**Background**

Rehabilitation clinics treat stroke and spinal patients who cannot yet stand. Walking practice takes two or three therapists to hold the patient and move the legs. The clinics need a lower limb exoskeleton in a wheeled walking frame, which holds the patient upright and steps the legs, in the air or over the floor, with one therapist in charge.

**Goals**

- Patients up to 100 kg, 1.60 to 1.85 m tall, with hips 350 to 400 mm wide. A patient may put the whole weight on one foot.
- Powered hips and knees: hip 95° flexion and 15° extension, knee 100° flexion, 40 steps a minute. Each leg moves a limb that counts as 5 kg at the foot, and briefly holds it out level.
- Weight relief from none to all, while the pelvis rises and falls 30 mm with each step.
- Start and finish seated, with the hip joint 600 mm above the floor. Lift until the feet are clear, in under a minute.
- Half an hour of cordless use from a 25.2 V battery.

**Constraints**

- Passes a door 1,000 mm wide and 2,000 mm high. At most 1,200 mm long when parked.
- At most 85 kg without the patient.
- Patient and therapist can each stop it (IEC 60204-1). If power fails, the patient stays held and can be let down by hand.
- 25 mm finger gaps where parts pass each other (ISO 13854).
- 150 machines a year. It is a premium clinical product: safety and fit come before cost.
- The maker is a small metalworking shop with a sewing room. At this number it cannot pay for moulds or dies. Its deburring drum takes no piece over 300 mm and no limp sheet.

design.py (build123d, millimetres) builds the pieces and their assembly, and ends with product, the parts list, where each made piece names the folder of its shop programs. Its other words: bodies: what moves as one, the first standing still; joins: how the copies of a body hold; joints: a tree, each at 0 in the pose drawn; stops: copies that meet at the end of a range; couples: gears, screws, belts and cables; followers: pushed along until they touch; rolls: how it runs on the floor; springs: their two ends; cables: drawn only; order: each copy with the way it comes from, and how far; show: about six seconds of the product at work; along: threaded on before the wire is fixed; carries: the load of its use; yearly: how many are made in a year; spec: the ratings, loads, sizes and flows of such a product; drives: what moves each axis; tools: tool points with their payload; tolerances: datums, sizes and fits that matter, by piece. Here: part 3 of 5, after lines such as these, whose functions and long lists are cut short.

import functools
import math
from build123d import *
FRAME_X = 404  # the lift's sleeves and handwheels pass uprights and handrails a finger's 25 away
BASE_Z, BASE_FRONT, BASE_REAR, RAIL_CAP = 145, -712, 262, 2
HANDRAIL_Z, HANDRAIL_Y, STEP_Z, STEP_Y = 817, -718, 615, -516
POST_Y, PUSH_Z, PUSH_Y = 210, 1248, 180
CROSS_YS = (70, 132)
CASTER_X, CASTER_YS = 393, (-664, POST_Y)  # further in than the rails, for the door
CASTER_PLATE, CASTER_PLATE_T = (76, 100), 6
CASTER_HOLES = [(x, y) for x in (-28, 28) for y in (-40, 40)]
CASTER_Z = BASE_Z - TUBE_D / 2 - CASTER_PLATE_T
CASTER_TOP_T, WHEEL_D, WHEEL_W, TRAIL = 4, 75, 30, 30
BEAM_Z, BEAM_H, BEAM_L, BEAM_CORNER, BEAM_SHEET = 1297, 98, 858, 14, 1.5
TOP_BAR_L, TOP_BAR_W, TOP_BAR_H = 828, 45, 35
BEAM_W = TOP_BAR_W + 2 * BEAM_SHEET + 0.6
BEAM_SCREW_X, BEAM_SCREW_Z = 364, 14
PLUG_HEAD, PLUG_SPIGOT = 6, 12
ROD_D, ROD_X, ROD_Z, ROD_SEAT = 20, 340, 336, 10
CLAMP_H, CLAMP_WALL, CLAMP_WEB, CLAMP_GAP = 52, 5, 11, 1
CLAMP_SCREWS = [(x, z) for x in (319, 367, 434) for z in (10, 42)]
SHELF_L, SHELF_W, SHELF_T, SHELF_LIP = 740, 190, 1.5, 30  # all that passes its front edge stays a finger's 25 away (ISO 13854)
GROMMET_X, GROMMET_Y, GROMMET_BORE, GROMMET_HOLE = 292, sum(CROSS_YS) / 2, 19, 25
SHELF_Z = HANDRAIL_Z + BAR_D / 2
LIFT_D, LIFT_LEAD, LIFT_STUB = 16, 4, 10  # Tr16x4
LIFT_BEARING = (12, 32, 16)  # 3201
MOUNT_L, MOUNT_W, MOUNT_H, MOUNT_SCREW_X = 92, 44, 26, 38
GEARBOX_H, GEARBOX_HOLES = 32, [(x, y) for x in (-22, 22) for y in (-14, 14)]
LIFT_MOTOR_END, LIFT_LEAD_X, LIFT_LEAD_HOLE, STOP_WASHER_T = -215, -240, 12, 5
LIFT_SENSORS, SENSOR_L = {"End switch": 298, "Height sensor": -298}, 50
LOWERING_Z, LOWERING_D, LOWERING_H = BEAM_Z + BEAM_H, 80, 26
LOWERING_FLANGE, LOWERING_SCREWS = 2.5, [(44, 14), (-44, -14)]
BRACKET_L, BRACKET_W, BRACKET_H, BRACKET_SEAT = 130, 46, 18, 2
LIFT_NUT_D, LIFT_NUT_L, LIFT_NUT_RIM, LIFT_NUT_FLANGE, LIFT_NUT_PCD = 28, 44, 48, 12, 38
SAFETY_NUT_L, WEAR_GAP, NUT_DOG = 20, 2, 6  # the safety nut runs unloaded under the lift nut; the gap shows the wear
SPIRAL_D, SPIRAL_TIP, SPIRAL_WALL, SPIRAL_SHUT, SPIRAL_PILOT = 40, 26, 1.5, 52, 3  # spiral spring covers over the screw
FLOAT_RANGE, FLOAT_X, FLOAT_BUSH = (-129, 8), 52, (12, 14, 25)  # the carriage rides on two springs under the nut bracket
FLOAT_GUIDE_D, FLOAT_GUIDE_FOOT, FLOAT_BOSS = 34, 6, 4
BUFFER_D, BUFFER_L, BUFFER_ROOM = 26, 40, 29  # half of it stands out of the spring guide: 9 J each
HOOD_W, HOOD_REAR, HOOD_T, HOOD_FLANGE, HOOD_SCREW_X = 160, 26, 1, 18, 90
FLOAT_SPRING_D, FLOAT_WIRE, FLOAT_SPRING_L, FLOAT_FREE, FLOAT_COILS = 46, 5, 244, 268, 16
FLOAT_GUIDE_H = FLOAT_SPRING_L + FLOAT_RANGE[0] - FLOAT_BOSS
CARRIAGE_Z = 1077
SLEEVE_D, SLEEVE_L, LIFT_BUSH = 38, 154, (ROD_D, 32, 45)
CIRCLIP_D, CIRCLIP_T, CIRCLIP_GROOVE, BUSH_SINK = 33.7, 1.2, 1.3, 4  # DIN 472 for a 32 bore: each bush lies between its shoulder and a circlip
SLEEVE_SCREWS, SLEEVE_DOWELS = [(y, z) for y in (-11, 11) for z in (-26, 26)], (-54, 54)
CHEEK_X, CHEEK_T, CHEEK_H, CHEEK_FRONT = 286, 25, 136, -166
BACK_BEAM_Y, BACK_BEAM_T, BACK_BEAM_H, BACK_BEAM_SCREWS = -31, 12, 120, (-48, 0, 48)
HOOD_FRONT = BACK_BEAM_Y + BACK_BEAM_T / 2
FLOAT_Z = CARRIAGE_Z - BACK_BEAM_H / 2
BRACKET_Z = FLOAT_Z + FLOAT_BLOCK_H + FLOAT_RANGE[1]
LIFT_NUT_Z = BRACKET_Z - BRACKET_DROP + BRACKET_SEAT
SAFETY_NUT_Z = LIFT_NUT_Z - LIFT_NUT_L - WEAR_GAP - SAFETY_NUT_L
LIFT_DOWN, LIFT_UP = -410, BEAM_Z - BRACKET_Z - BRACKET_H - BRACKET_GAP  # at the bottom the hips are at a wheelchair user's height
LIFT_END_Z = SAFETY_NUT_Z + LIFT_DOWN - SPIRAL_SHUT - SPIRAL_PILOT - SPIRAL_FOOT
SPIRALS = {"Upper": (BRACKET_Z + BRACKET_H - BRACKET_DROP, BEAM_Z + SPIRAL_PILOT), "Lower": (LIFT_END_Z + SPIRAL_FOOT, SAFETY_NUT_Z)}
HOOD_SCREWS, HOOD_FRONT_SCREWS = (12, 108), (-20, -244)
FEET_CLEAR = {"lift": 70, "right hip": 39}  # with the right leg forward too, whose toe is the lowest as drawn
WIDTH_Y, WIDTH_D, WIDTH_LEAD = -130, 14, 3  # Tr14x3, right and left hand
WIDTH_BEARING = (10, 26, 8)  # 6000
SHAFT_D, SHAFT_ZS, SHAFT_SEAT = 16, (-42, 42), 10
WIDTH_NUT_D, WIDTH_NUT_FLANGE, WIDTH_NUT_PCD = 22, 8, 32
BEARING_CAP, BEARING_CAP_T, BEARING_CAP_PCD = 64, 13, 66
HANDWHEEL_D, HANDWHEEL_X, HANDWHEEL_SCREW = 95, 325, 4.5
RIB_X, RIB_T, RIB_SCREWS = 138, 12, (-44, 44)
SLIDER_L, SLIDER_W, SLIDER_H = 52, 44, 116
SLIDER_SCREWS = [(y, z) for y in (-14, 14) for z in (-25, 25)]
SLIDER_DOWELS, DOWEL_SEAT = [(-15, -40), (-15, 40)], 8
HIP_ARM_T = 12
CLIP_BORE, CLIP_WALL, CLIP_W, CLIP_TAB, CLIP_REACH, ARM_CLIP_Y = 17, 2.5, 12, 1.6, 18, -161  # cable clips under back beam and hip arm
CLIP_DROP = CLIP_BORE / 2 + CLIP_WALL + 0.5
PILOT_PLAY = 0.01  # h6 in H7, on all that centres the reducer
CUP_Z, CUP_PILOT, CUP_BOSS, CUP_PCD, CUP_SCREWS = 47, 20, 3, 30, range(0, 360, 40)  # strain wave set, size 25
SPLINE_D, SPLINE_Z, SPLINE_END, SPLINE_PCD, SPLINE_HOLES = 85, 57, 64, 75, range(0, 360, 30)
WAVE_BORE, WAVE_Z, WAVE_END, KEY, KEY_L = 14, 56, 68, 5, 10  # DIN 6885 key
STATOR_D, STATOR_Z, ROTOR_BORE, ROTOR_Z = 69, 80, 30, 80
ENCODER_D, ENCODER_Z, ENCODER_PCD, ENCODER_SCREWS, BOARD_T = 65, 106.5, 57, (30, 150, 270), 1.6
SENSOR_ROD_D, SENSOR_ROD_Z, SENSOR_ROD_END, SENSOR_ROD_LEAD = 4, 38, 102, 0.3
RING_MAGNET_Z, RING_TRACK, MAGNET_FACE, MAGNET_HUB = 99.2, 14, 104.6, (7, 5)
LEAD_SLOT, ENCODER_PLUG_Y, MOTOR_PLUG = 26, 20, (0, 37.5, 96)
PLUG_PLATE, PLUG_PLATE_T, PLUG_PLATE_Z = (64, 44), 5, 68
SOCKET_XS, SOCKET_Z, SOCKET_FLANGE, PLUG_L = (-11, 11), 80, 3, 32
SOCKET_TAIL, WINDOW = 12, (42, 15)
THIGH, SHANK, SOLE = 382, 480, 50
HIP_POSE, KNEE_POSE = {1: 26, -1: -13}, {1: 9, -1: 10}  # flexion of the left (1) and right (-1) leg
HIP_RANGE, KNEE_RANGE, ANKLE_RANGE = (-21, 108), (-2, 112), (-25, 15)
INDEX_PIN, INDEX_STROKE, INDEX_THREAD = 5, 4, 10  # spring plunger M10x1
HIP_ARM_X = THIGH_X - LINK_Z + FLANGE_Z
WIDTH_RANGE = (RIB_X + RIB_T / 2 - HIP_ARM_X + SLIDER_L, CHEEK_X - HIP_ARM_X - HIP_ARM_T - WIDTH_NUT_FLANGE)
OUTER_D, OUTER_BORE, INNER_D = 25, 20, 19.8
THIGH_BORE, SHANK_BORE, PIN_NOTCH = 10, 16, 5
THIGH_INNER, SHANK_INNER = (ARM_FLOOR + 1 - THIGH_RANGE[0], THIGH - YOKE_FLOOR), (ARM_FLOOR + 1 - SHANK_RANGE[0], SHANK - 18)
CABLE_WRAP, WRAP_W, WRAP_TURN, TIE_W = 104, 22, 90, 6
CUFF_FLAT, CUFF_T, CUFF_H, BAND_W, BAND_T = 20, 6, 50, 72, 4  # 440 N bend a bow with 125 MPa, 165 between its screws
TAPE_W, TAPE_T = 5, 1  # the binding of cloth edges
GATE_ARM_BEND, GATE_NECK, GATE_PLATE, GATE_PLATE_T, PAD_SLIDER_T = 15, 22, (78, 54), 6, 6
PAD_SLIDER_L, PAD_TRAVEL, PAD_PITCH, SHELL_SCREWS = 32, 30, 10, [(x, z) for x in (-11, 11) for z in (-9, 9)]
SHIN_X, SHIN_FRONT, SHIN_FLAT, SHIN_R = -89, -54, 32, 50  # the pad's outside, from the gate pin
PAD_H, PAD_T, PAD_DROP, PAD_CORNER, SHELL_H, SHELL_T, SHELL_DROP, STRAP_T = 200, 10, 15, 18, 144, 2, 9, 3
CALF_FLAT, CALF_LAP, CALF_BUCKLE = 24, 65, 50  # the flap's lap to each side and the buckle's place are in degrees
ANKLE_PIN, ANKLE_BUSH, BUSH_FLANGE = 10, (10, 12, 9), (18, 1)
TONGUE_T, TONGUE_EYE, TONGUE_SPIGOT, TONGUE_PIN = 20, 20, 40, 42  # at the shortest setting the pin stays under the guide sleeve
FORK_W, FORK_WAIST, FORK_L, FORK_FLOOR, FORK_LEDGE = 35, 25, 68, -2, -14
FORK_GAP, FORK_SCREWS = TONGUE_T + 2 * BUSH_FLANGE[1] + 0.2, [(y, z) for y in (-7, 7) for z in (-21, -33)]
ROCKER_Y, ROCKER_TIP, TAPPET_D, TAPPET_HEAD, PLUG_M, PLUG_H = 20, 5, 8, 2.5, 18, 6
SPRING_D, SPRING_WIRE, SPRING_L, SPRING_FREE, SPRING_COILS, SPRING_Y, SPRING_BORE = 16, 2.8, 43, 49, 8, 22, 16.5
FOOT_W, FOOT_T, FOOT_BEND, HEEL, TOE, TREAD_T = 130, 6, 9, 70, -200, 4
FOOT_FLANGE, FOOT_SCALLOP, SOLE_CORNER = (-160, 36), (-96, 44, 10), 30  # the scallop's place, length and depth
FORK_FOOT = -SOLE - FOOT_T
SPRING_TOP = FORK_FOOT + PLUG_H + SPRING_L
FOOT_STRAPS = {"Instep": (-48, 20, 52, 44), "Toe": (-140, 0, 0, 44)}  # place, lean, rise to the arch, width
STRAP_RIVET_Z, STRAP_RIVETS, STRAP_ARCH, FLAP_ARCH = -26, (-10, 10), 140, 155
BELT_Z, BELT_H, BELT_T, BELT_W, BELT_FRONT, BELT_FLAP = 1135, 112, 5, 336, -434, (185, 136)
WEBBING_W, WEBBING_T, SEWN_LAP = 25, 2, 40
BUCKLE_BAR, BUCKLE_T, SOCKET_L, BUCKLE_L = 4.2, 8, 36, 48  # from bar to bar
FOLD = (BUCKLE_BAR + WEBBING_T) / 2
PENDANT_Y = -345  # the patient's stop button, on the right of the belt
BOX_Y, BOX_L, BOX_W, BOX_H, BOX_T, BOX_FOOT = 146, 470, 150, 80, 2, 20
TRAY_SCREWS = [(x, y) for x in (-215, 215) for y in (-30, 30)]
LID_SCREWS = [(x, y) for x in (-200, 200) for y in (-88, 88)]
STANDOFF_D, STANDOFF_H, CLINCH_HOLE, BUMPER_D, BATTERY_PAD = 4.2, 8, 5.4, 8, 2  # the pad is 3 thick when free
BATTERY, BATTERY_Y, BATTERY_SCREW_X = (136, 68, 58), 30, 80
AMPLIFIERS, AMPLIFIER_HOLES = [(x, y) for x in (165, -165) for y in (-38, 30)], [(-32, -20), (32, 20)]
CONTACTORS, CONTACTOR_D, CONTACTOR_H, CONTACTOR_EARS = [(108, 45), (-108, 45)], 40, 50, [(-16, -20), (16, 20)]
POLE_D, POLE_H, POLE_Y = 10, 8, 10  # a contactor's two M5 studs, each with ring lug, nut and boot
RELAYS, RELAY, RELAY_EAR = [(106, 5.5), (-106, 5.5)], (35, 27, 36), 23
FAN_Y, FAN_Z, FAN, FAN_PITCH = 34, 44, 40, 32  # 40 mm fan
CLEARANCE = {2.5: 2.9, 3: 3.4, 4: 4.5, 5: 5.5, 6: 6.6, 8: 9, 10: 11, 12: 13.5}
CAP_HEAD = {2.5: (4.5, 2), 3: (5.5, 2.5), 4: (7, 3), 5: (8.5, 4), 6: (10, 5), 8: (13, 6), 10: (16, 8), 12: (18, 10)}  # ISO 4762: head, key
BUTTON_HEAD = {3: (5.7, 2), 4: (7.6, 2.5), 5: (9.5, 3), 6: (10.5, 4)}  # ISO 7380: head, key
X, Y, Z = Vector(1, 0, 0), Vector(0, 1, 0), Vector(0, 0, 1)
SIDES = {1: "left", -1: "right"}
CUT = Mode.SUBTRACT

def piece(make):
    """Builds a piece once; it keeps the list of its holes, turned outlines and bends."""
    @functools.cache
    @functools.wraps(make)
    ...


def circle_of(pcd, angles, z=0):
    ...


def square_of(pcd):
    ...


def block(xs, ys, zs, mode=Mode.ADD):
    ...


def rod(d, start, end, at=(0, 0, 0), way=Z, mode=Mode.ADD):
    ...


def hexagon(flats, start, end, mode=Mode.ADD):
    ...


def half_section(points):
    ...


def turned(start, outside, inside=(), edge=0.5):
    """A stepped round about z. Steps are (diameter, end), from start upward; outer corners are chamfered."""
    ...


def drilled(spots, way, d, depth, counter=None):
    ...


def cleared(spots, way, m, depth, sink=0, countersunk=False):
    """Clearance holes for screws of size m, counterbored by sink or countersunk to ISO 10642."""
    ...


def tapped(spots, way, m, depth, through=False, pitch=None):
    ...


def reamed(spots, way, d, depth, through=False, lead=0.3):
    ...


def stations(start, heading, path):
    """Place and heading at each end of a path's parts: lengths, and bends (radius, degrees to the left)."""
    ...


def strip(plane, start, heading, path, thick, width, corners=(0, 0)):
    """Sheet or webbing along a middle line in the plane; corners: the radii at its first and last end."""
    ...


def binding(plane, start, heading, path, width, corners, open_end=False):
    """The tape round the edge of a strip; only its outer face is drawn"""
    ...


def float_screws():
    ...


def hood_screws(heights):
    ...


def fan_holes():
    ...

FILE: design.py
@piece
def make_shin_strap():
    bend = (SHIN_R + SHELL_T + STRAP_T / 2, 90)
    side = [SHIN_FLAT / 2 - 0.5, bend, CALF_FLAT, bend]
    with BuildPart() as part:
        strip(Plane.XY, (-0.5, SHIN_R + CALF_FLAT + bend[0]), 180, [*side, SHIN_FLAT, *side[::-1]], STRAP_T, BAND_W)
        drilled([(x, -SHELL_T, z) for x, z in SHELL_SCREWS], -Y, 6.2, STRAP_T)
    return part.part


@piece
def make_strap_binding():
    """Along one edge of the shin strap."""
    bend = (SHIN_R + SHELL_T + STRAP_T + TAPE_T / 2, 90)
    with BuildPart() as part:
        strip(Plane.XY, (-SHIN_FLAT / 2 - bend[0], SHIN_R + CALF_FLAT), -90, [CALF_FLAT, bend, SHIN_FLAT, bend, CALF_FLAT], TAPE_T, TAPE_W)
    return part.part


@piece
def make_shin_strap_flap():
    """The hook-and-loop end that closes the strap behind the calf; drawn about the middle of the calf."""
    bend = (SHIN_R + SHELL_T + 1.5 * STRAP_T, CALF_LAP)
    tip = stations((-SHIN_FLAT / 2, bend[0]), 180, [bend])[-1][0]
    with BuildPart() as part:
        strip(Plane.XY, (-tip.X, tip.Y), 180 - CALF_LAP, [bend, SHIN_FLAT, bend], STRAP_T, BAND_W, (0, 8))
    return part.part


# ================================================================ ankle and foot, about the ankle pin
def rocker_tip():
    """Height of the centres of the tongue's two tips, such that the rear one meets the fork's floor with the toe down."""
    turn = math.radians(-ANKLE_RANGE[0])
    return (FORK_FLOOR + ROCKER_TIP + ROCKER_Y * math.sin(turn)) / math.cos(turn)


def tip_level(angle):
    """Height in the fork of the tip that comes down at this angle."""
    turn = math.radians(abs(angle))
    return rocker_tip() * math.cos(turn) - ROCKER_Y * math.sin(turn) - ROCKER_TIP


@piece
def make_ankle_tongue():
    shoulder, under = SHANK - SHANK_INNER[1], tip_level(0)
    with BuildPart() as part:
        with BuildSketch(Plane.YZ):
            with Locations((0, (under + shoulder) / 2)):
                RectangleRounded(2 * (ROCKER_Y + ROCKER_TIP), shoulder - under, ROCKER_TIP)
            Rectangle(TONGUE_EYE, shoulder, align=(Align.CENTER, Align.MIN))
            fillet(vertices().group_by(Axis.Y)[1].sort_by(Axis.X)[1:-1], 3.2)
            Circle(TONGUE_EYE / 2)
        extrude(amount=TONGUE_T / 2, both=True)
        rod(SHANK_BORE - 0.1, shoulder, shoulder + TONGUE_SPIGOT)  # bonded in the tube
        reamed([(TONGUE_T / 2, 0, 0)], -X, ANKLE_BUSH[1], TONGUE_T, through=True)
        reamed([(SHANK_BORE / 2, 0, TONGUE_PIN)], -X, 3.98, SHANK_BORE, through=True, lead=0)
    return part.part


@piece
def make_ankle_fork():
    half, (rear, front), roof = FORK_L / 2, map(tip_level, ANKLE_RANGE), SPRING_TOP + TAPPET_HEAD
    with BuildPart() as part:
        with BuildSketch(Plane.YZ):
            Polygon((-half, FORK_FOOT), (half, FORK_FOOT), (half, 5), (8, 13), (-8, 13), (-half, 5), align=None)
            fillet(vertices(), 2.5)
        extrude(amount=FORK_W / 2, both=True)
        with BuildSketch(Plane.XY.offset(-TONGUE_EYE / 2 - 0.5)):  # room for the tongue's eye
            RectangleRounded(FORK_GAP, TONGUE_EYE + 4, 3.1)
        extrude(amount=SOLE, mode=CUT)
        for side, floor in zip(SIDES, (rear, front)):
            block((side * FORK_WAIST / 2, side * FORK_W), (-FORK_L, FORK_L), (FORK_FOOT, FORK_LEDGE), CUT)
            block((-FORK_GAP / 2, FORK_GAP / 2), (0, side * FORK_L), (floor, SOLE), CUT)
            rod(SPRING_BORE, FORK_FOOT, roof, (0, side * SPRING_Y, 0), mode=CUT)
            tapped([(0, side * SPRING_Y, FORK_FOOT)], Z, PLUG_M, PLUG_H + 4, pitch=1.5)
            reamed([(0, side * SPRING_Y, floor)], -Z, TAPPET_D, floor - roof, through=True, lead=0)
        tapped([(FORK_WAIST / 2, y, z) for y, z in FORK_SCREWS], -X, 6, FORK_WAIST, through=True)
        reamed([(FORK_W / 2, 0, 0)], -X, ANKLE_PIN, FORK_W, through=True)
    return part.part


@piece
def make_ankle_tappet():
    """Its head stops in the fork with the foot level, so that neither spring works against the other."""
    with BuildPart() as part:
        turned(SPRING_TOP - 12, [(SPRING_D - 2 * SPRING_WIRE - 0.4, SPRING_TOP), (SPRING_BORE - 0.2, SPRING_TOP + TAPPET_HEAD),
                                 (TAPPET_D - 0.06, tip_level(0))], edge=0.3)
    return part.part


def strap_place(name):
    """A foot strap's place on the foot plate, midway between its rivets."""
    y, lean, _, _ = FOOT_STRAPS[name]
    return Pos(0, y, STRAP_RIVET_Z) * Rot(lean, 0, 0)


def strap_rivets():
    return [(strap_place(name) * Pos(0, y, 0)).position for name in FOOT_STRAPS for y in STRAP_RIVETS]


def sole_outline():
    with BuildSketch(mode=Mode.PRIVATE) as outline:
        with Locations((0, (HEEL + TOE) / 2)):
            RectangleRounded(FOOT_W - 2 * (FOOT_T + FOOT_BEND + 4), HEEL - TOE, SOLE_CORNER)
    return outline.sketch

@piece
def make_foot_plate():
    bend, flange = (FOOT_BEND + FOOT_T / 2, 90), FORK_LEDGE + SOLE - FOOT_BEND
    place, long, deep = FOOT_SCALLOP
    with BuildPart() as part:
        strip(Plane.XZ.offset(-(HEEL + TOE) / 2), ((FOOT_T - FOOT_W) / 2, FORK_LEDGE), -90,
              [flange, bend, FOOT_W - 2 * (FOOT_T + FOOT_BEND), bend, flange], FOOT_T, HEEL - TOE)
        with BuildSketch():  # the sole, with a flange on each side from the ankle to the ball of the foot
            add(sole_outline())
            with Locations((0, sum(FOOT_FLANGE) / 2)):
                Rectangle(2 * FOOT_W, FOOT_FLANGE[1] - FOOT_FLANGE[0])
            fillet([corner for corner in vertices() if round(corner.Y) in FOOT_FLANGE], 3.5)
        extrude(amount=-2 * SOLE, mode=Mode.INTERSECT)
        with BuildSketch(Plane.YZ):
            with Locations((place, FORK_LEDGE)):
                Trapezoid(long, deep, 40, rotation=180, align=(Align.CENTER, Align.MIN))
            fillet(vertices().group_by(Axis.Y)[0], 20)
        extrude(amount=FOOT_W, both=True, mode=CUT)
        fillet(part.edges().filter_by(Axis.X).group_by(Axis.Z)[-1], 6)
        for side in SIDES:
            cleared([(side * FOOT_W / 2, y, z) for y, z in FORK_SCREWS], X * -side, 6, FOOT_T)
            drilled([spot + X * (side * FOOT_W / 2) for spot in strap_rivets()], X * -side, 4.2, FOOT_T)
    return part.part


@piece
def make_tread():
    with BuildPart() as part:
        extrude(sole_outline(), TREAD_T)
    return part.part


def foot_strap(name, side):
    """Riveted to one flange: the strap on the outer (1), or on the inner (-1) the hook-and-loop flap that laps over it."""
    _, _, rise, width = FOOT_STRAPS[name]
    half, tail = FOOT_W / 2 - FOOT_T, 7 if rise else 10
    arch, corner = ((half - STRAP_T, STRAP_ARCH), 6) if side > 0 else ((half, -FLAP_ARCH), 8)
    with BuildPart() as part:
        strip(Plane.XZ, (side * (half - STRAP_T / 2), -tail), 90, [tail + max(rise, 4), arch], STRAP_T, width, (0, corner))
        drilled([(side * half, y, 0) for y in STRAP_RIVETS], X * -side, 4.2, STRAP_T)
    return part.part


@piece
def make_instep_strap():
    return foot_strap("Instep", 1)


@piece
def make_instep_flap():
    return foot_strap("Instep", -1)


@piece
def make_toe_strap():
    return foot_strap("Toe", 1)


@piece
def make_toe_flap():
    return foot_strap("Toe", -1)


@piece
def make_foot_binding():
    """Round the arch of either foot strap's flap, about its centre."""
    radius, first = FOOT_W / 2 - FOOT_T + (STRAP_T + TAPE_T) / 2, 10
    at, _ = stations((STRAP_T / 2 - radius, 0), 90, [(radius, -first)])[-1]
    with BuildPart() as part:
        binding(Plane.XZ, (at.X, at.Y), 90 - first, [(radius, first - FLAP_ARCH)], FOOT_STRAPS["Toe"][3], (0, 8))
    return part.part


@piece
def make_heel_strap():
    radius, front = FOOT_W / 2 - FOOT_T - 1.5 * STRAP_T, -72
    leg = HEEL - radius - front
    with BuildPart() as part:
        strip(Plane.XY, (radius, front), 90, [leg, (radius, 180), leg], STRAP_T, 20)
    return part.part


@piece
def make_encoder_board():
    with BuildPart() as part:
        with BuildSketch():
            Circle(ENCODER_D / 2)
            with Locations(circle_of(ENCODER_PCD, ENCODER_SCREWS)):
                Circle(1.35, mode=CUT)
        extrude(amount=BOARD_T)
    return part.part


@piece
def make_ankle_spring():
    with BuildPart() as part:
        turned(0, [(SPRING_D, SPRING_L)], [(SPRING_D - 2 * SPRING_WIRE, SPRING_L)], edge=0)
    return part.part


# ================================================================ bought parts
@piece
def make_ring(bore, d, width):
    """Bushes, seals, washers, magnet rings and hook-and-loop wraps."""
    with BuildPart() as part:
        turned(0, [(d, width)], [(bore, width)], edge=0.3)
    return part.part


@piece
def make_pin(d, length):
    with BuildPart() as part:
        turned(0, [(d, length)], edge=0.1 * d)
    return part.part


def make_bush(bore, d, length):
    return make_ring(bore + 0.08, d + 0.02, length)


def raceway(bore, d, width, gap=0):
    """Where a bearing's rings meet; balls or rollers are a ridge that runs in the inner ring's groove"""
    land = bore + 0.32 * (d - bore) + 2 * gap
    return [(land, 0.3 * width + gap), (land - 0.14 * (d - bore), 0.7 * width - gap), (land, width)]


@piece
def make_inner_ring(bore, d, width):
    with BuildPart() as part:
        turned(0, raceway(bore, d, width), [(bore, width)], edge=0.3)
    return part.part


@piece
def make_outer_ring(bore, d, width):
    with BuildPart() as part:
        turned(0, [(d, width)], raceway(bore, d, width, 0.03), edge=0.3)
    return part.part


@piece
def make_cap_screw(m, length):
    head, key = CAP_HEAD[m]
    with BuildPart() as part:
        rod(m, -length, 0)
        rod(head, 0, m)
        chamfer([part.edges().filter_by(GeomType.CIRCLE).sort_by(Axis.Z)[end] for end in (0, -1)], 0.1 * m)
        hexagon(key, 0.45 * m, m, CUT)
    return part.part


@piece
def make_button_screw(m, length):
    head, key = BUTTON_HEAD[m]
    with BuildPart() as part:
        revolve(half_section([(0, -length), (0.4 * m, -length), (m / 2, 0.1 * m - length), (m / 2, 0), (head / 2, 0), (head / 2, 0.08 * m),
                              (0.43 * head, 0.3 * m), (0.27 * head, 0.55 * m), (0, 0.55 * m)]), Axis.Z)
        hexagon(key, 0.2 * m, m, CUT)
    return part.part


@piece
def make_countersunk_screw(m, length):
    with BuildPart() as part:
        revolve(half_section([(0, -length), (m / 2, -length), (m / 2, -0.62 * m), (1.12 * m, 0), (0, 0)]), Axis.Z)
        hexagon(BUTTON_HEAD[m][1], -0.44 * m, 0, CUT)
    return part.part


@piece
def make_set_screw(m, length, dog_d=0, dog=0):
    with BuildPart() as part:
        turned(-length, [(dog_d, dog - length)] * bool(dog) + [(m, 0)], edge=0.3)
        hexagon(m / 2, -2, 0, CUT)
    return part.part


@piece
def make_nut(m, flats, high):
    with BuildPart() as part:
        hexagon(flats, 0, high)
        turned_corners = [(0, 0), (flats / 2 - 0.5, 0), (flats, high / 2), (flats / 2 - 0.5, high), (0, high)]
        revolve(half_section(turned_corners), Axis.Z, mode=Mode.INTERSECT)
        rod(m, 0, high, mode=CUT)
    return part.part


@piece
def make_rivet():
    grip = FOOT_T + STRAP_T
    with BuildPart() as part:
        revolve(half_section([(0, -grip - 2.4), (2.4, -grip - 1.6), (3.5, -grip), (2, -grip), (2, 0), (3.5, 0), (2.4, 1.6), (0, 2.4)]), Axis.Z)
    return part.part


@piece
def make_ankle_bolt():
    with BuildPart() as part:
        turned(-FORK_W - 13, [(8, -FORK_W), (ANKLE_PIN - 0.03, 0), (16, 4)], edge=0.4)
        hexagon(5, 1, 4, CUT)
    return part.part


@piece
def make_ankle_bush():
    (bore, d, length), (rim, flange) = ANKLE_BUSH, BUSH_FLANGE
    with BuildPart() as part:
        turned(flange - length, [(d + 0.02, 0), (rim, flange)], [(bore + 0.04, flange)], edge=0.3)
    return part.part


@piece
def make_pinch_screw():
    with BuildPart() as part:
        turned(-10, [(5, 0), (20, 4)], edge=0.3)
    return part.part


@piece
def make_index_plunger():
    with BuildPart() as part:
        turned(-4.5, [(INDEX_THREAD, 12)], edge=0.3)
        hexagon(12, 0, 5)
        rod(INDEX_PIN + 0.04, -4.5, 12, mode=CUT)
    return part.part


@piece
def make_index_pin():
    with BuildPart() as part:
        turned(-10.5, [(INDEX_PIN - 0.03, 12), (13, 17), (21, 23)], edge=0.3)
    return part.part


@piece
def make_guide_screw():
    with BuildPart() as part:
        turned(-5, [(3, 0), (3.97, GATE_PLATE_T + 0.1), (7, GATE_PLATE_T + 3)], edge=0.2)
        hexagon(2, GATE_PLATE_T + 1, GATE_PLATE_T + 3, CUT)
    return part.part


@piece
def make_clinch_nut():
    with BuildPart() as part:
        turned(-0.9, [(CLINCH_HOLE, 0), (7.9, 2)], [(4, 2)], edge=0)
    return part.part


@piece
def make_gate_knob():
    with BuildPart() as part:
        turned(-GATE_PLATE_T - PAD_SLIDER_T, [(4, 0), (9, 6), (16, 15)], edge=1)
        with PolarLocations(8.6, 10) as flutes:
            spots = [place.position for place in flutes.locations]
        for spot in spots:
            rod(3, 6, 15, spot, mode=CUT)
    return part.part


@piece
def make_clamp_lever():
    with BuildPart() as part:
        turned(-20, [(5, 0), (10, 7), (13, 19)])
        with BuildSketch(Plane.YZ):
            Polygon((0, 10), (30, 15), (30, 21), (0, 18), align=None)
            fillet(vertices().group_by(Axis.X)[-1], 2)
        extrude(amount=3.5, both=True)
    return part.part


@piece
def make_caster_top():
    with BuildPart() as part:
        with BuildSketch():
            RectangleRounded(*CASTER_PLATE, 8)
            with Locations(CASTER_HOLES):
                Circle(CLEARANCE[6] / 2, mode=CUT)
        extrude(amount=-CASTER_TOP_T)
        turned(-18, [(48, -CASTER_TOP_T)])
    return part.part


@piece
def make_caster_fork():
    axle = WHEEL_D / 2 - CASTER_Z
    with BuildPart() as part:
        with BuildSketch(Plane.YZ):
            Polygon((-22, -24), (-22, -42), (TRAIL - 8, axle - 11), (TRAIL + 12, axle - 11), (TRAIL + 16, -24), align=None)
            fillet(vertices(), 6)
        extrude(amount=WHEEL_W / 2 + 4, both=True)
        block((-WHEEL_W / 2 - 0.2, WHEEL_W / 2 + 0.2), (-60, 60), (-CASTER_Z, -36), CUT)
        turned(-30, [(52, -18.05)], edge=1.5)
        rod(10, -WHEEL_W / 2 - 6, WHEEL_W / 2 + 6, (0, TRAIL, axle), X)
        with BuildSketch(Plane.YZ):  # brake pedal
            Polygon((40, -33), (70, -33), (98, -22), (97, -18), (69, -28), (40, -28), align=None)
        extrude(amount=12, both=True)
    return part.part


@piece
def make_caster_wheel():
    with BuildPart() as part:
        rod(WHEEL_D, -WHEEL_W / 2, WHEEL_W / 2, way=X)
        fillet(part.edges().filter_by(GeomType.CIRCLE), 6)
        rod(10.1, -WHEEL_W, WHEEL_W, way=X, mode=CUT)
    return part.part


@piece
def make_lift_screw():
    low, high = (z - BEAM_Z - TOP_BAR_H for z in (LIFT_END_Z, LOWERING_Z + LOWERING_H / 2))
    with BuildPart() as part:
        turned(low, [(LIFT_D, 0), (LIFT_BEARING[0], MOUNT_H - 2), (LIFT_STUB, high)])
        block((4, 6), (-6, 6), (MOUNT_H, high), CUT)
        tapped([(0, 0, low)], Z, 6, 16)
    return part.part


@piece
def make_lift_nut():
    with BuildPart() as part:
        turned(-LIFT_NUT_L, [(LIFT_NUT_D, -LIFT_NUT_FLANGE), (LIFT_NUT_RIM, 0)], [(LIFT_D, 0)])
        cleared([(x, y, 0) for x, y in square_of(LIFT_NUT_PCD)], -Z, 5, LIFT_NUT_FLANGE)
        block((-LIFT_NUT_D, LIFT_NUT_D), (-NUT_DOG / 2, NUT_DOG / 2), (-LIFT_NUT_L, NUT_DOG - LIFT_NUT_L), CUT)
    return part.part


@piece
def make_safety_nut():
    """Its two dogs stand in the lift nut's slot, free to slide."""
    foot = SAFETY_NUT_Z - LIFT_NUT_Z
    top = foot + SAFETY_NUT_L + NUT_DOG - 1
    with BuildPart() as part:
        turned(foot - SPIRAL_PILOT, [(SPIRAL_TIP - 2 * SPIRAL_WALL - 0.5, foot), (LIFT_NUT_D, top)], [(LIFT_D, top)])
        for side in SIDES:
            block((-LIFT_NUT_D, LIFT_NUT_D), (side * NUT_DOG / 2, side * LIFT_NUT_D), (foot + SAFETY_NUT_L, top), CUT)
    return part.part


@piece
def make_spiral_cover(low, high):
    """A coil of spring strip that telescopes; its turns are drawn as eight rings"""
    sizes = range(SPIRAL_D, SPIRAL_TIP - 1, -2)
    rings = [(d, (high - low) * (k + 1) / len(sizes)) for k, d in enumerate(sizes)]
    with BuildPart() as part:
        turned(0, rings, [(d - 2 * SPIRAL_WALL, end) for d, end in rings], edge=0)
    return part.part


@piece
def make_circlip():
    with BuildPart() as part:
        with BuildSketch():
            Circle(CIRCLIP_D / 2)
            Circle(CIRCLIP_D / 2 - 3.2, mode=CUT)
            with Locations(circle_of(CIRCLIP_D - 5.6, (-25, 25))):
                Circle(2.6)
                Circle(1.25, mode=CUT)
            Rectangle(CIRCLIP_D, 8, align=(Align.MIN, Align.CENTER), mode=CUT)
        extrude(amount=CIRCLIP_T)
    return part.part


@piece
def make_cable_clip():
    """Drawn about its screw, under the face that it hangs from."""
    with BuildPart() as part:
        block((-CLIP_REACH, CLIP_W / 2), (-CLIP_W / 2, CLIP_W / 2), (-CLIP_TAB, 0))
        for d, mode in ((CLIP_BORE + 2 * CLIP_WALL, Mode.ADD), (CLIP_BORE, CUT)):
            rod(d, -CLIP_W / 2, CLIP_W / 2, (-CLIP_REACH, 0, -CLIP_DROP), Y, mode)
        cleared([(0, 0, 0)], -Z, 5, CLIP_TAB)
    return part.part


@piece
def make_grommet():
    rim = GROMMET_HOLE + 3
    with BuildPart() as part:
        turned(-3, [(rim, 0), (GROMMET_HOLE + 0.2, SHELF_T), (rim, SHELF_T + 3)], [(GROMMET_BORE, SHELF_T + 3)], edge=0.8)
    return part.part


@piece
def make_width_nut():
    with BuildPart() as part:
        turned(-27, [(WIDTH_NUT_D, 0), (WIDTH_NUT_PCD + 12, WIDTH_NUT_FLANGE)], [(WIDTH_D, WIDTH_NUT_FLANGE)])
        cleared([(x, y, WIDTH_NUT_FLANGE) for x, y in square_of(WIDTH_NUT_PCD)], -Z, 4, WIDTH_NUT_FLANGE, sink=4.5)
    return part.part


@piece
def make_lift_motor():
    with BuildPart() as part:
        with BuildSketch():
            RectangleRounded(58, 40, 5)
        extrude(amount=GEARBOX_H)
        rod(31, -MOUNT_L / 2 - 2, -20, (0, 0, GEARBOX_H / 2), X)
        rod(36, LIFT_MOTOR_END, -MOUNT_L / 2 - 2, (0, 0, GEARBOX_H / 2), X)
        rod(18.1, 0, GEARBOX_H - 2, mode=CUT)
        rod(LIFT_STUB + 2, 0, GEARBOX_H, mode=CUT)
        cleared([(x, y, GEARBOX_H) for x, y in GEARBOX_HOLES], -Z, 4, GEARBOX_H, sink=5)
    return part.part


@piece
def make_lowering_wheel():
    """It stands still on its flange until it is pressed onto its clutch; wheel and flange are drawn as one"""
    with BuildPart() as part:
        turned(0, [(30, 12), (LOWERING_D, LOWERING_H)], edge=2)
        with BuildSketch():
            RectangleRounded(102, 42, 7)
        extrude(amount=LOWERING_FLANGE)
        rod(18.1, 1, LOWERING_H / 2 + 1, mode=CUT)
        rod(LIFT_STUB + 2, 0, 1, mode=CUT)
        cleared([(x, y, 0) for x, y in LOWERING_SCREWS], Z, 4, LOWERING_FLANGE)
        with BuildSketch(Plane.XY.offset(LOWERING_H)):  # the handle, folded away
            SlotOverall(64, 20)
            SlotOverall(58, 14, mode=CUT)
        extrude(amount=-8, mode=CUT)
    return part.part


@piece
def make_stub_hub(low, high):
    """The gear motor's hollow shaft and the lowering wheel's clutch, each on the flat of the lift screw's stub."""
    with BuildPart() as part:
        rod(18, low, high)
        rod(LIFT_STUB + 0.04, low, high, mode=CUT)
        block((4.02, 6), (-4, 4), (low, high))
    return part.part


@piece
def make_width_screw():
    shoulder, end = CHEEK_X + CHEEK_T - WIDTH_BEARING[2] + 2, HANDWHEEL_X + 24
    with BuildPart() as part:
        turned(-end, [(WIDTH_BEARING[0], -shoulder), (WIDTH_D, shoulder), (WIDTH_BEARING[0], end)])
        for side in SIDES:
            block((-6, 6), (4, 6), (side * HANDWHEEL_X, side * end), CUT)
    return part.part


@piece
def make_circular_spline():
    with BuildPart() as part:
        turned(SPLINE_Z, [(SPLINE_D - PILOT_PLAY, SPLINE_END)], [(62.4, SPLINE_END)], edge=0.3)
        cleared(circle_of(SPLINE_PCD, SPLINE_HOLES, SPLINE_Z), Z, 3, SPLINE_END - SPLINE_Z)
    return part.part


@piece
def make_flexspline():
    with BuildPart() as part:
        turned(CUP_Z, [(61.4, SPLINE_Z), (62.2, SPLINE_END)], [(40, CUP_Z + 0.6), (60.4, SPLINE_END)], edge=0)
        turned(CUP_Z, [(42, CUP_Z + CUP_BOSS)], [(CUP_PILOT, CUP_Z + CUP_BOSS)], edge=0.4)
        cleared(circle_of(CUP_PCD, CUP_SCREWS, CUP_Z), Z, 5, CUP_BOSS)
    return part.part


@piece
def make_wave_generator():
    with BuildPart() as part:
        turned(WAVE_Z, [(24, SPLINE_Z + 0.5), (60.2, SPLINE_END - 0.5), (24, WAVE_END)], [(WAVE_BORE, WAVE_END)], edge=0.3)
        block((0, WAVE_BORE / 2 + 2.3), (-KEY / 2, KEY / 2), (WAVE_Z, WAVE_END), CUT)
    return part.part


@piece
def make_key(length):
    with BuildPart() as part:
        with BuildSketch(Plane.YZ):
            SlotOverall(length, KEY, rotation=90)
        extrude(amount=KEY)
    return part.part


@piece
def make_retaining_clip():
    with BuildPart() as part:
        with BuildSketch():
            Circle(10)
            Circle(5, mode=CUT)
            Rectangle(10, 8.4, align=(Align.MIN, Align.CENTER), mode=CUT)
        extrude(amount=1.2)
    return part.part


@piece
def make_stator():
    with BuildPart() as part:
        turned(STATOR_Z - 6, [(64, STATOR_Z), (STATOR_D, STATOR_Z + 10.5), (64, STATOR_Z + 16.5)],
               [(45, STATOR_Z), (42, STATOR_Z + 10.5), (45, STATOR_Z + 16.5)], edge=0.4)
        x, y, z = MOTOR_PLUG  # its header
        block((x - 6, x + 6), (28, y + 3.5), (z - 4, z))
        block((x - 5, x + 5), (y - 2.5, y + 2.5), (z, z + 5))
    return part.part


@piece
def make_motor_plug():
    with BuildPart() as part:
        block((-6, 6), (-3.5, 3.5), (0, 8))
        block((-5, 5), (-2.5, 2.5), (0, 5), CUT)
    return part.part


@piece
def make_ring_magnet():
    with BuildPart() as part:
        turned(RING_MAGNET_Z, [(17.5, MAGNET_FACE - 2.5), (2 * RING_TRACK + 4, MAGNET_FACE)], [(12, RING_MAGNET_Z + 2), (14, MAGNET_FACE)], edge=0.3)
    return part.part


@piece
def make_joint_magnet():
    with BuildPart() as part:
        turned(SENSOR_ROD_END - MAGNET_HUB[1], [(MAGNET_HUB[0], MAGNET_FACE - 2.4), (12, MAGNET_FACE)],
               [(SENSOR_ROD_D + 0.03, SENSOR_ROD_END), (0, MAGNET_FACE)], edge=0.3)
    return part.part


@piece
def make_o_ring():
    with BuildPart() as part:
        Torus(SPLINE_D / 2 - 0.6, 0.75)
    return part.part


@piece
def make_drive_socket():
    with BuildPart() as part:
        turned(-SOCKET_TAIL, [(9, -PLUG_PLATE_T - 1), (12, 0), (10, SOCKET_FLANGE + 8)], edge=0.3)
        hexagon(14, 0, SOCKET_FLANGE)
        block((-1, 1), (4, 6), (SOCKET_FLANGE, PLUG_L), CUT)  # keyway
    return part.part


@piece
def make_drive_plug():
    with BuildPart() as part:
        turned(0, [(14, 20), (9, PLUG_L)], [(10, 8), (0, PLUG_L)], edge=0.6)
        block((-0.9, 0.9), (4.1, 5.5), (1, 8))
    return part.part


def wrap(width):
    """A tie round the thigh tube and the two knee cables behind it."""
    with BuildPart() as part:
        with BuildSketch():
            for grow, mode in ((1.5, Mode.ADD), (0, CUT)):
                Circle(OUTER_D / 2 + grow, mode=mode)
                with Locations((0, OUTER_D / 2 + 3)):
                    SlotOverall(26 + 2 * grow, 8 + 2 * grow, rotation=90, mode=mode)
        extrude(amount=width / 2, both=True)
    return part.part


@piece
def make_cable_wrap():
    return wrap(WRAP_W)


@piece
def make_buckle(wide, thick, long):
    """A closed loop round webbing."""
    with BuildPart() as part:
        with BuildSketch():
            RectangleRounded(wide + 5, thick + 4, 2)
            Rectangle(wide, thick, mode=CUT)
        extrude(amount=long / 2, both=True)
    return part.part


def buckle_end(wide, long):
    """What both halves of a buckle have: the bar for the webbing, about z, and a body toward x."""
    with BuildSketch(Plane.XZ, mode=Mode.PRIVATE) as outline:
        with Locations((-BUCKLE_T / 2, 0)):
            RectangleRounded(long + BUCKLE_T / 2, wide + 8, 2.5, align=(Align.MIN, Align.CENTER))
        Rectangle(2 * FOLD + 2 * WEBBING_T, wide + 1, mode=CUT)
    extrude(outline.sketch, BUCKLE_T / 2, both=True)
    rod(BUCKLE_BAR, -wide / 2 - 1, wide / 2 + 1)


@piece
def make_buckle_socket(wide):
    with BuildPart() as part:
        buckle_end(wide, SOCKET_L)
        block((10, SOCKET_L), (-2.2, 2.2), (-wide / 2 - 1.5, wide / 2 + 1.5), CUT)
        for edge in SIDES:  # where finger and thumb free the plug
            rod(16, -BUCKLE_T, BUCKLE_T, (20, 0, edge * (wide / 2 + 7)), Y, CUT)
    return part.part


@piece
def make_buckle_plug(wide):
    """Its three prongs are drawn without their barbs"""
    root = BUCKLE_L - SOCKET_L
    with BuildPart() as part:
        buckle_end(wide, root)
        for z in (-wide / 2, 0, wide / 2):
            block((root, root + 24), (-2.2, 2.2), (z - 1.5, z + 1.5))
    return part.part


@piece
def make_stop_pendant():
    """Drawn about the outer upper edge of the belt that its clip grips."""
    with BuildPart() as part:
        block((-32, 0), (-18, 18), (-60, 2))
        fillet(part.edges().filter_by(Axis.Z), 6)
        block((0, BELT_T + 1.5), (-10, 10), (0, 2))
        block((BELT_T - 0.5, BELT_T + 1.5), (-10, 10), (-45, 0))
        rod(18, 18, 26, (-17, 0, -18), -Y)
        rod(30, 26, 36, (-17, 0, -18), -Y)
    return part.part


@piece
def make_battery():
    with BuildPart() as part:
        Box(*BATTERY, align=(Align.CENTER, Align.CENTER, Align.MIN))
        fillet(part.edges().filter_by(Axis.Y), 6)
    return part.part


@piece
def make_battery_pad():
    with BuildPart() as part:
        block((-50, 50), (-15, 15), (0, BATTERY_PAD + 1))
    return part.part


@piece
def make_amplifier():
    with BuildPart() as part:
        block((-36, 36), (-25, 25), (0, 3))
        block((-27, 27), (-25, 25), (3, 18))
        cleared([(x, y, 0) for x, y in AMPLIFIER_HOLES], Z, 3, 3)
    return part.part


@piece
def make_contactor():
    foot = BOX_T - STANDOFF_H
    with BuildPart() as part:
        rod(CONTACTOR_D, foot, foot + CONTACTOR_H)
        with BuildSketch():
            SlotCenterPoint((0, 0), CONTACTOR_EARS[1], 8)
        extrude(amount=3)
        for end in SIDES:
            rod(POLE_D, 0, POLE_H, (0, end * POLE_Y, foot + CONTACTOR_H))
        cleared([(x, y, 0) for x, y in CONTACTOR_EARS], Z, 3, 3)
    return part.part


@piece
def make_relay():
    with BuildPart() as part:
        with Locations((0, 0, BOX_T - STANDOFF_H)):
            Box(*RELAY, align=(Align.CENTER, Align.CENTER, Align.MIN))
        block((-RELAY_EAR - 5, 0), (-6, 6), (0, 3))
        cleared([(-RELAY_EAR, 0, 0)], Z, 3, 3)
    return part.part


@piece
def make_fan():
    with BuildPart() as part:
        with BuildSketch():
            RectangleRounded(FAN, FAN, 3)
            Circle(FAN / 2 - 1.5, mode=CUT)
            Circle(10)
            with PolarLocations(14, 7):
                Rectangle(10.5, 4)
            with Locations(fan_holes()):
                Circle(1.5, mode=CUT)
        extrude(amount=10)
    return part.part


@piece
def make_gland():
    with BuildPart() as part:
        turned(-8, [(12, 5.5), (16.8, 18), (13, 22)], edge=1)
        hexagon(15, 0, 3.5)
        rod(6.5, -8, 22, mode=CUT)
    return part.part


@piece
def make_stop_button():
    with BuildPart() as part:
        turned(-38, [(20, -12), (22, 0), (30, 8), (20, 16), (40, 28)], edge=2)
    return part.part


@piece
def make_panel_part(deep, head):
    """Main switch, fuse holder, charging socket and radio, each for a 12 mm hole."""
    with BuildPart() as part:
        turned(-deep, [(11, -9), (12, 0), (16, 3), (10, head)])
    return part.part


# ================================================================ where each copy goes, and in which order
# Screws that stay put, on the legs, the carriage and the lift, go in with thread locker.
places, bodies, joins = {}, {"frame": []}, []


def along(frame, way):
    return (frame * Pos(way)).position - frame.position


def point(frame, *at):
    return (frame * Pos(*at)).position


def facing(spots, way):
    return [Location(Plane(spot, z_dir=way)) for spot in spots]


def outward(side, x):
    """Turns z outward on that side, with y up, from x."""
    return Location(Plane((side * x, 0, 0), x_dir=Y * side, z_dir=X * side))


def flipped(side):
    """A piece that is alike at top and bottom serves the right side upside down."""
    return Rot(0, 90 - 90 * side, 0)


def join(first, others, how):
    joins.extend([first, other, how] for other in ([others] if isinstance(others, str) else others))


class Bench:
    """A place where copies are put together, step by step."""

    def __init__(self, name=None):
        self.name, self.steps = name, []

    def put(self, name, body, frame, way=None, travel=40, at=None):
        """Puts a piece at the frame, or at several places in it; it comes from way. Several names are the parts of one unit."""
        copies = []
        for each, carrier in zip(name, body) if isinstance(name, tuple) else [(name, body)]:
            for place in at or [Location()]:
                places.setdefault(each, []).append(frame * place)
                copies.append(f"{each}-{len(places[each])}")
                bodies.setdefault(carrier, []).append(copies[-1])
        self.steps.append({"put": copies, **({"from": along(frame, way), "travel": travel} if way is not None else {})})
        return copies if at or len(copies) > 1 else copies[0]

    def screws(self, name, body, frame, spots, way):
        return self.put(name, body, frame, way, int(name.rpartition("x")[2]) + 15, facing(spots, way))

    def wrap(self, name, body, frame):
        copy = self.put(name, body, frame)
        self.steps[-1]["in_place"] = "wound"
        return copy

    def string(self, name, body, frame, band):
        copy = self.put(name, body, frame)
        self.steps[-1]["along"] = band
        return copy

    def take(self, other, way, travel):
        self.steps += [{"group": other.name, "steps": other.steps}, {"put": ["@" + other.name], "from": way, "travel": travel}]


WORLD, CARRIAGE, BAR_TOP = Location(), Pos(0, 0, CARRIAGE_Z), Pos(0, 0, BEAM_Z + TOP_BAR_H)
BOX, PENDANT = Pos(0, BOX_Y, SHELF_Z + SHELF_T), Pos(-BELT_W / 2, PENDANT_Y, BELT_Z + BELT_H / 2)
joints, stops, couples, followers, drives, springs, tools, loads, wheels, cables = ([] for _ in range(10))


def joint(name, kind, on, moves, at, axis, span=None, **more):
    joints.append({"name": name, "type": kind, "on": on, "moves": moves, "at": at, "axis": axis, **({"range": list(span)} if span else {}), **more})


def weld_side(side):
    """One side of the frame; all seams are TIG welds."""
    bench, base = Bench(f"{SIDES[side]} frame side"), Pos(side * FRAME_X, 0, BASE_Z)
    rail = bench.put("Base rail", "frame", base)
    upright = bench.put("Upright", "frame", base, Z)
    join(upright, [rail, bench.put("Upright plug", "frame", Pos(side * FRAME_X, 0, BEAM_Z - PLUG_HEAD), Z)], "weld")
    join(bench.put("Handrail", "frame", base, (Z - Y).normalized(), 60), [rail, upright], "weld")
    post = bench.put("Rear post", "frame", base, (Z + Y).normalized(), 60)
    join(post, [rail, upright], "weld")
    for y, way in ((BASE_FRONT, -Y), (BASE_REAR, Y)):
        join(rail, bench.put("Rail cap", "frame", base, way, at=facing([(0, y, 0)], way)), "weld")
    join(rail, bench.put("Caster plate", "frame", WORLD, -Z, at=[Pos(side * CASTER_X, y, CASTER_Z) * Rot(0, 0, 90 - 90 * side) for y in CASTER_YS]), "weld")
    return bench, upright, post


def build_frame(bench):
    (left, *left_ends), (right, *right_ends) = (weld_side(side) for side in SIDES)
    bench.take(left, Z, 40)
    crosses = bench.put("Cross tube", "frame", WORLD, -X, at=[Pos(0, y, HANDRAIL_Z) for y in CROSS_YS])
    push = bench.put("Push bar", "frame", Pos(0, 0, PUSH_Z), Y)
    bench.steps, last = bench.steps[:-1], bench.steps[-1]
    bench.take(right, -X, 60)
    bench.steps.append(last)
    for upright, post in (left_ends, right_ends):
        join(upright, push, "weld")
        join(post, crosses, "weld")
    deck, under = Bench("shelf"), Pos(0, BOX_Y, SHELF_Z)
    shelf = deck.put("Shelf", "frame", under)
    join(shelf, deck.put("Clinch nut", "frame", under, -Z, 10, facing(TRAY_SCREWS + LID_SCREWS, -Z)), "press")
    bench.take(deck, Z, 40)
    join(shelf, crosses, "weld")
    join(shelf, bench.put("Grommet", "frame", WORLD, Z, 10, [Pos(side * GROMMET_X, GROMMET_Y, SHELF_Z) for side in SIDES]), "press")
    for side, hand in SIDES.items():
        for y, end, swivel in zip(CASTER_YS, ("front", "rear"), (0, 180)):
            name, frame = f"{hand} {end}", Pos(side * CASTER_X, y, CASTER_Z) * Rot(0, 0, swivel)
            axle = frame * Pos(0, TRAIL, WHEEL_D / 2 - CASTER_Z)
            unit = bench.put(("Caster top", "Caster fork"), ("frame", f"{name} fork"), frame, -Z)
            unit.append(Bench().put("Caster wheel", f"{name} wheel", axle))
            bench.screws("Screw M6x10", "frame", frame, [(u, v, -CASTER_TOP_T) for u, v in CASTER_HOLES], -Z)
            joint(f"{name} swivel", "hinge", "frame", f"{name} fork", frame.position, Z)
            joint(f"{name} wheel", "hinge", f"{name} fork", f"{name} wheel", axle.position, X)
            wheels.append([f"{name} wheel", unit[-1]])
        clamp = Pos(side * FRAME_X, 0, ROD_Z + CLAMP_H / 2) * flipped(side)
        halves = [bench.put("Rear rod clamp", "frame", clamp * Rot(180, 0, 0) * Pos(0, 0, -CLAMP_H / 2), -Y)]
        guide = bench.put("Guide rod", "frame", Pos(side * ROD_X, 0, ROD_Z), -Y)
        halves.append(bench.put("Front rod clamp", "frame", clamp * Pos(0, 0, -CLAMP_H / 2), -Y))
        bench.screws("Screw M4x20", "frame", clamp, [(x - FRAME_X, 2 - CLAMP_WEB, z - CLAMP_H / 2) for x, z in CLAMP_SCREWS], -Y)
        for half in halves:
            join(half, [guide, (left_ends if side > 0 else right_ends)[0]], "clamp")


def build_float():
    """The sprung link from lift nut to carriage: the pelvis rises and falls with each step, and the lift sets the weight relief."""
    bench, top, blocks = Bench("float"), Pos(0, 0, BRACKET_Z), Pos(0, 0, FLOAT_Z)
    pair, seats = [Pos(side * FLOAT_X, 0, 0) for side in SIDES], blocks * Pos(0, 0, -FLOAT_SPRING_L)
    ends = seats * Pos(0, 0, -FLOAT_GUIDE_FOOT - STOP_WASHER_T)
    bracket = bench.put("Nut bracket", "lift nut", top)
    join(bracket, bench.put("Stop sleeve", "lift nut", Pos(0, 0, LIFT_NUT_Z), Z, 60), "glue")
    bench.put("Float rod", "lift nut", blocks, -Z, at=pair)
    bench.screws("Screw M6x20", "lift nut", top, [point(at, 0, 0, BRACKET_H - 7) for at in pair], Z)
    for at, hand in zip(pair, SIDES.values()):
        aside = Bench(f"{hand} float block")
        rider = aside.put("Float block", "carriage", blocks * at)
        join(rider, aside.put("Float bush", "carriage", blocks * at, Z), "press")
        bench.take(aside, -Z, 304)
        bench.put("Float buffer", "lift nut", seats * at * Pos(0, 0, FLOAT_GUIDE_H - BUFFER_L / 2), -Z, 160)
        spring = bench.put("Float spring", "lift nut", seats * at, -Z, 274)
        guide = bench.put("Spring guide", "lift nut", seats * at, -Z, 140)
        springs.append({"copy": spring, "from": ["lift nut", (seats * at).position], "to": ["carriage", (blocks * at).position]})
    bench.put("Stop washer", "lift nut", ends, -Z, at=pair)
    bench.screws("Screw M6x16", "lift nut", ends, [at.position for at in pair], -Z)
    joint("float", "slide", "lift nut", "carriage", blocks.position, Z, FLOAT_RANGE, after=FEET_CLEAR)
    stops.extend({"joint": "float", "at": end, "between": [rider, other]} for end, other in zip(FLOAT_RANGE, (guide, bracket)))
    return bench

def fit_hood(bench):
    hood, place = Bench("hood"), Pos(0, 0, FLOAT_Z)
    shell = hood.put("Float hood", "carriage", place)
    join(shell, hood.put("Hood lid", "carriage", place, Z), "weld")
    join(shell, hood.put("Clinch nut", "carriage", place, Y, 10, facing([(x, HOOD_FRONT + HOOD_T, z) for x, z in hood_screws(HOOD_FRONT_SCREWS)], Y)), "press")
    bench.take(hood, Z, 470)
    bench.screws("Screw M4x12", "carriage", place, [(x, HOOD_FRONT + HOOD_T, z) for x, z in hood_screws(HOOD_SCREWS)], Y)


def build_carriage():
    bench, beam, axis = Bench("carriage"), CARRIAGE * Pos(0, BACK_BEAM_Y, 0), CARRIAGE * Pos(0, WIDTH_Y, 0)
    bench.put("Back beam", "carriage", beam)
    bench.take(build_float(), Y, 80)
    bench.screws("Screw M6x25", "carriage", beam, [(x, -BACK_BEAM_T / 2, z) for x, z in float_screws()], -Y)
    fit_hood(bench)
    ribs = bench.put("Back rib", "carriage", CARRIAGE, -Y, at=[Pos(side * RIB_X, 0, 0) for side in SIDES])
    bench.screws("Screw M6x25", "carriage", beam, [(side * RIB_X, BACK_BEAM_T / 2, z) for side in SIDES for z in RIB_SCREWS], Y)
    bench.put("Width shaft", "carriage", axis, X, 2 * FRAME_X, [Pos(0, 0, z) for z in SHAFT_ZS])
    screw = bench.put("Width screw", "width screw", axis * outward(1, 0), Z, 2 * FRAME_X)
    turns = [end * 360 / WIDTH_LEAD for end in WIDTH_RANGE]
    joint("width", "hinge", "carriage", "width screw", axis.position, X, turns)
    for (side, hand), rib in zip(SIDES.items(), ribs):
        body, slide, cheek = f"{hand} hip", axis * flipped(side) * Pos(HIP_ARM_X, 0, 0), CARRIAGE * flipped(side) * Pos(CHEEK_X, 0, 0)
        aside = Bench(f"{hand} slider")
        slider = aside.put("Slider", body, slide)
        for x, way in ((0, X), (-SLIDER_L, -X)):
            join(slider, aside.put("Width bush", body, slide, way, 30, facing([(x, 0, z) for z in SHAFT_ZS], -way)), "press")
        join(slider, aside.put("Dowel 6x20", body, slide, X, at=facing([(-DOWEL_SEAT, y, z) for y, z in SLIDER_DOWELS], X)), "press")
        aside.put("Hip arm", body, axis * Pos(side * (HIP_ARM_X + HIP_ARM_T / 2) - HIP_ARM_T / 2, 0, 0), X * side)
        aside.screws("Screw M6x25", body, slide, [(HIP_ARM_T, y, z) for y, z in SLIDER_SCREWS], X)
        flange = axis * outward(side, HIP_ARM_X + HIP_ARM_T)
        nut = aside.put("Width nut", body, flange, Z)
        aside.screws("Screw M4x12", body, flange, [(x, y, WIDTH_NUT_FLANGE - 4.5) for x, y in square_of(WIDTH_NUT_PCD)], Z)
        bench.take(aside, X * side, 200)
        end = bench.put("Cheek", "carriage", cheek, X, 80)
        bench.screws("Screw M6x30", "carriage", cheek, [(CHEEK_T - 7, BACK_BEAM_Y, z) for z in BACK_BEAM_SCREWS], X)
        bench.screws("Screw M8x20", "carriage", cheek, [(CHEEK_T - 9, WIDTH_Y, z) for z in SHAFT_ZS], X)
        face = axis * outward(side, CHEEK_X + CHEEK_T)
        rings = bench.put(("Width bearing outer", "Width bearing inner"), ("carriage", "width screw"), face * Pos(0, 0, 2 - WIDTH_BEARING[2]), Z, 60)
        join(rings[1], screw, "press")
        bench.put("Bearing cap", "carriage", face, Z, 60)
        bench.screws("Screw M4x16", "carriage", face, [(x, y, BEARING_CAP_T - 5) for x, y in square_of(BEARING_CAP_PCD)], Z)
        wheel = axis * outward(side, HANDWHEEL_X)
        bench.put("Handwheel", "width screw", wheel, Z)
        bench.screws("Set screw M4x8", "width screw", wheel, [(0, 12, HANDWHEEL_SCREW)], Y)
        guide = CARRIAGE * flipped(side) * Pos(ROD_X, 0, 0)
        sleeve = bench.put("Slide sleeve", "carriage", guide, X)
        for way in (Z, -Z):
            bench.put("Lift bush", "carriage", guide, way, 60, facing([way * (SLEEVE_L / 2 - BUSH_SINK)], -way))
            join(sleeve, bench.put("Circlip", "carriage", guide, way, 10, facing([way * (SLEEVE_L / 2 - BUSH_SINK)], way)), "snap")
        dowels = facing([(CHEEK_T + DOWEL_SEAT, 0, z) for z in SLEEVE_DOWELS], -X)
        join(sleeve, bench.put("Dowel 6x20", "carriage", cheek, -X, at=dowels), "press")
        bench.screws("Screw M6x30", "carriage", cheek, [(7, y, z) for y, z in SLEEVE_SCREWS], -X)
        joint(f"{hand} width", "slide", "carriage", body, slide.position, X * side, WIDTH_RANGE)
        couples.append({"follows": f"{hand} width", "drive": "width", "ratio": WIDTH_LEAD / 360, "between": [nut, screw], "left": side > 0})
        stops.extend({"joint": f"{hand} width", "at": at, "between": pair} for at, pair in zip(WIDTH_RANGE, ([slider, rib], [nut, end])))
    return bench


def build_lift(bench):
    level = {f"{hand} hip": 88 - HIP_POSE[side] for side, hand in SIDES.items()}  # legs held out, the feet clear the floor over the whole stroke
    joint("lift", "slide", "frame", "lift nut", (0, 0, BRACKET_Z), Z, (LIFT_DOWN, LIFT_UP), after={**level, "float": FLOAT_RANGE[0]})
    bench.take(build_carriage(), Z, 400)
    upper = bench.put("Upper spiral cover", "lift nut", Pos(0, 0, SPIRALS["Upper"][0]), Z, 184)
    bar = bench.put("Top bar", "frame", Pos(0, 0, BEAM_Z), Z)
    join(bar, bench.put("Cable sleeve", "frame", Pos(LIFT_LEAD_X, 0, BEAM_Z), Z), "press")
    bench.screws("Screw M10x55", "frame", BAR_TOP, [(side * FRAME_X, 0, 0) for side in SIDES], Z)
    bench.screws("Screw M12x40", "frame", BAR_TOP, [(side * ROD_X, 0, 0) for side in SIDES], Z)
    screw = bench.put("Lift screw", "lift screw", BAR_TOP, Z, 860)
    flange = Pos(0, 0, LIFT_NUT_Z)
    nut, follower = bench.put(("Lift nut", "Safety nut"), ("lift nut", "lift nut"), flange, -Z, 560)
    bench.screws("Screw M5x20", "lift nut", flange, [(x, y, -LIFT_NUT_FLANGE) for x, y in square_of(LIFT_NUT_PCD)], -Z)
    lower = bench.put("Lower spiral cover", "lift nut", Pos(0, 0, SPIRALS["Lower"][0]), -Z, 480)
    for copy, ends, carriers in zip((upper, lower), SPIRALS.values(), (("lift nut", "frame"), ("lift screw", "lift nut"))):
        springs.append({"copy": copy, **{end: [carrier, (0, 0, z)] for end, carrier, z in zip(("from", "to"), carriers, ends)}})
    seat = bench.put("Spiral seat", "lift screw", Pos(0, 0, LIFT_END_Z), -Z, 70)
    bench.put("Stop washer", "lift screw", Pos(0, 0, LIFT_END_Z - STOP_WASHER_T), -Z)
    bench.screws("Screw M6x16", "lift screw", WORLD, [(0, 0, LIFT_END_Z - STOP_WASHER_T)], -Z)
    bench.put("Hood front", "carriage", Pos(0, 0, FLOAT_Z), -Y)
    bench.screws("Button screw M4x6", "carriage", Pos(0, HOOD_FRONT - HOOD_T, FLOAT_Z), [(x, 0, z) for x, z in hood_screws(HOOD_FRONT_SCREWS)], -Y)
    bench.put(("Lift bearing outer", "Lift bearing inner"), ("frame", "lift screw"), BAR_TOP, Z, 90)
    bench.put("Bearing nut", "lift screw", BAR_TOP * Pos(0, 0, LIFT_BEARING[2]), Z, 80)
    bench.put("Lift mount", "frame", BAR_TOP, Z, 90)
    bench.screws("Screw M6x30", "frame", BAR_TOP, [(side * MOUNT_SCREW_X, 0, MOUNT_H - 7) for side in SIDES], Z)
    motor = bench.put(("Lift motor", "Lift motor output"), ("frame", "lift screw"), BAR_TOP * Pos(0, 0, MOUNT_H), Z, 70)
    bench.screws("Screw M4x35", "frame", BAR_TOP, [(x, y, MOUNT_H + GEARBOX_H - 5) for x, y in GEARBOX_HOLES], Z)
    for name, x in LIFT_SENSORS.items():
        bench.put(name, "frame", Pos(x, 0, BEAM_Z + 0.5), Z)
        bench.put("Sensor nut", "frame", BAR_TOP * Pos(x, 0, 0), Z)
    cover = Bench("beam cover")  # TIG welded and dressed
    panels = [cover.put("Beam panel", "frame", Pos(0, 0, BEAM_Z) * Rot(0, 0, turn), -Y) for turn in (0, 180)]
    join(panels[0], panels[1], "weld")
    under = Pos(0, 0, BEAM_Z + BEAM_H - BEAM_SHEET)
    lid = cover.put("Beam lid", "frame", under, Z)
    join(lid, panels, "weld")
    join(lid, cover.put("Clinch nut", "frame", under, -Z, 100, facing(LOWERING_SCREWS, -Z)), "press")
    bench.take(cover, Z, 120)
    for face in (-1, 1):
        bench.screws("Button screw M5x10", "frame", WORLD, [(side * BEAM_SCREW_X, face * BEAM_W / 2, BEAM_Z + BEAM_SCREW_Z) for side in SIDES], Y * face)
    wheel = Pos(0, 0, LOWERING_Z)  # pressed down, it lets the patient down without power: 60 N on its handle slip the brake
    bench.put(("Lowering wheel", "Lowering clutch"), ("frame", "lift screw"), wheel, Z)
    bench.screws("Button screw M4x6", "frame", wheel, [(x, y, LOWERING_FLANGE) for x, y in LOWERING_SCREWS], Z)
    joint("lift screw", "hinge", "frame", "lift screw", BAR_TOP.position, -Z)
    couples.append({"follows": "lift screw", "drive": "lift", "ratio": 360 / LIFT_LEAD, "between": [screw, nut], "unit": True})
    stops.append({"joint": "lift", "at": LIFT_DOWN, "between": [follower, seat]})
    stops.append({"joint": "lift", "at": LIFT_UP, "between": ["Stop sleeve-1", bar]})
    # 5 N m at 225 rpm, 5.8 at the current limit, 35 % in the screw; with a patient it takes 1350 N.
    # Run in and greased, the screw is driven back with up to 0.5 N m; the brake holds 1.5.
    drives.append({"joint": "lift", "by": motor, "rated": 2750, "peak": 3190, "speed": 15, "brake": True})
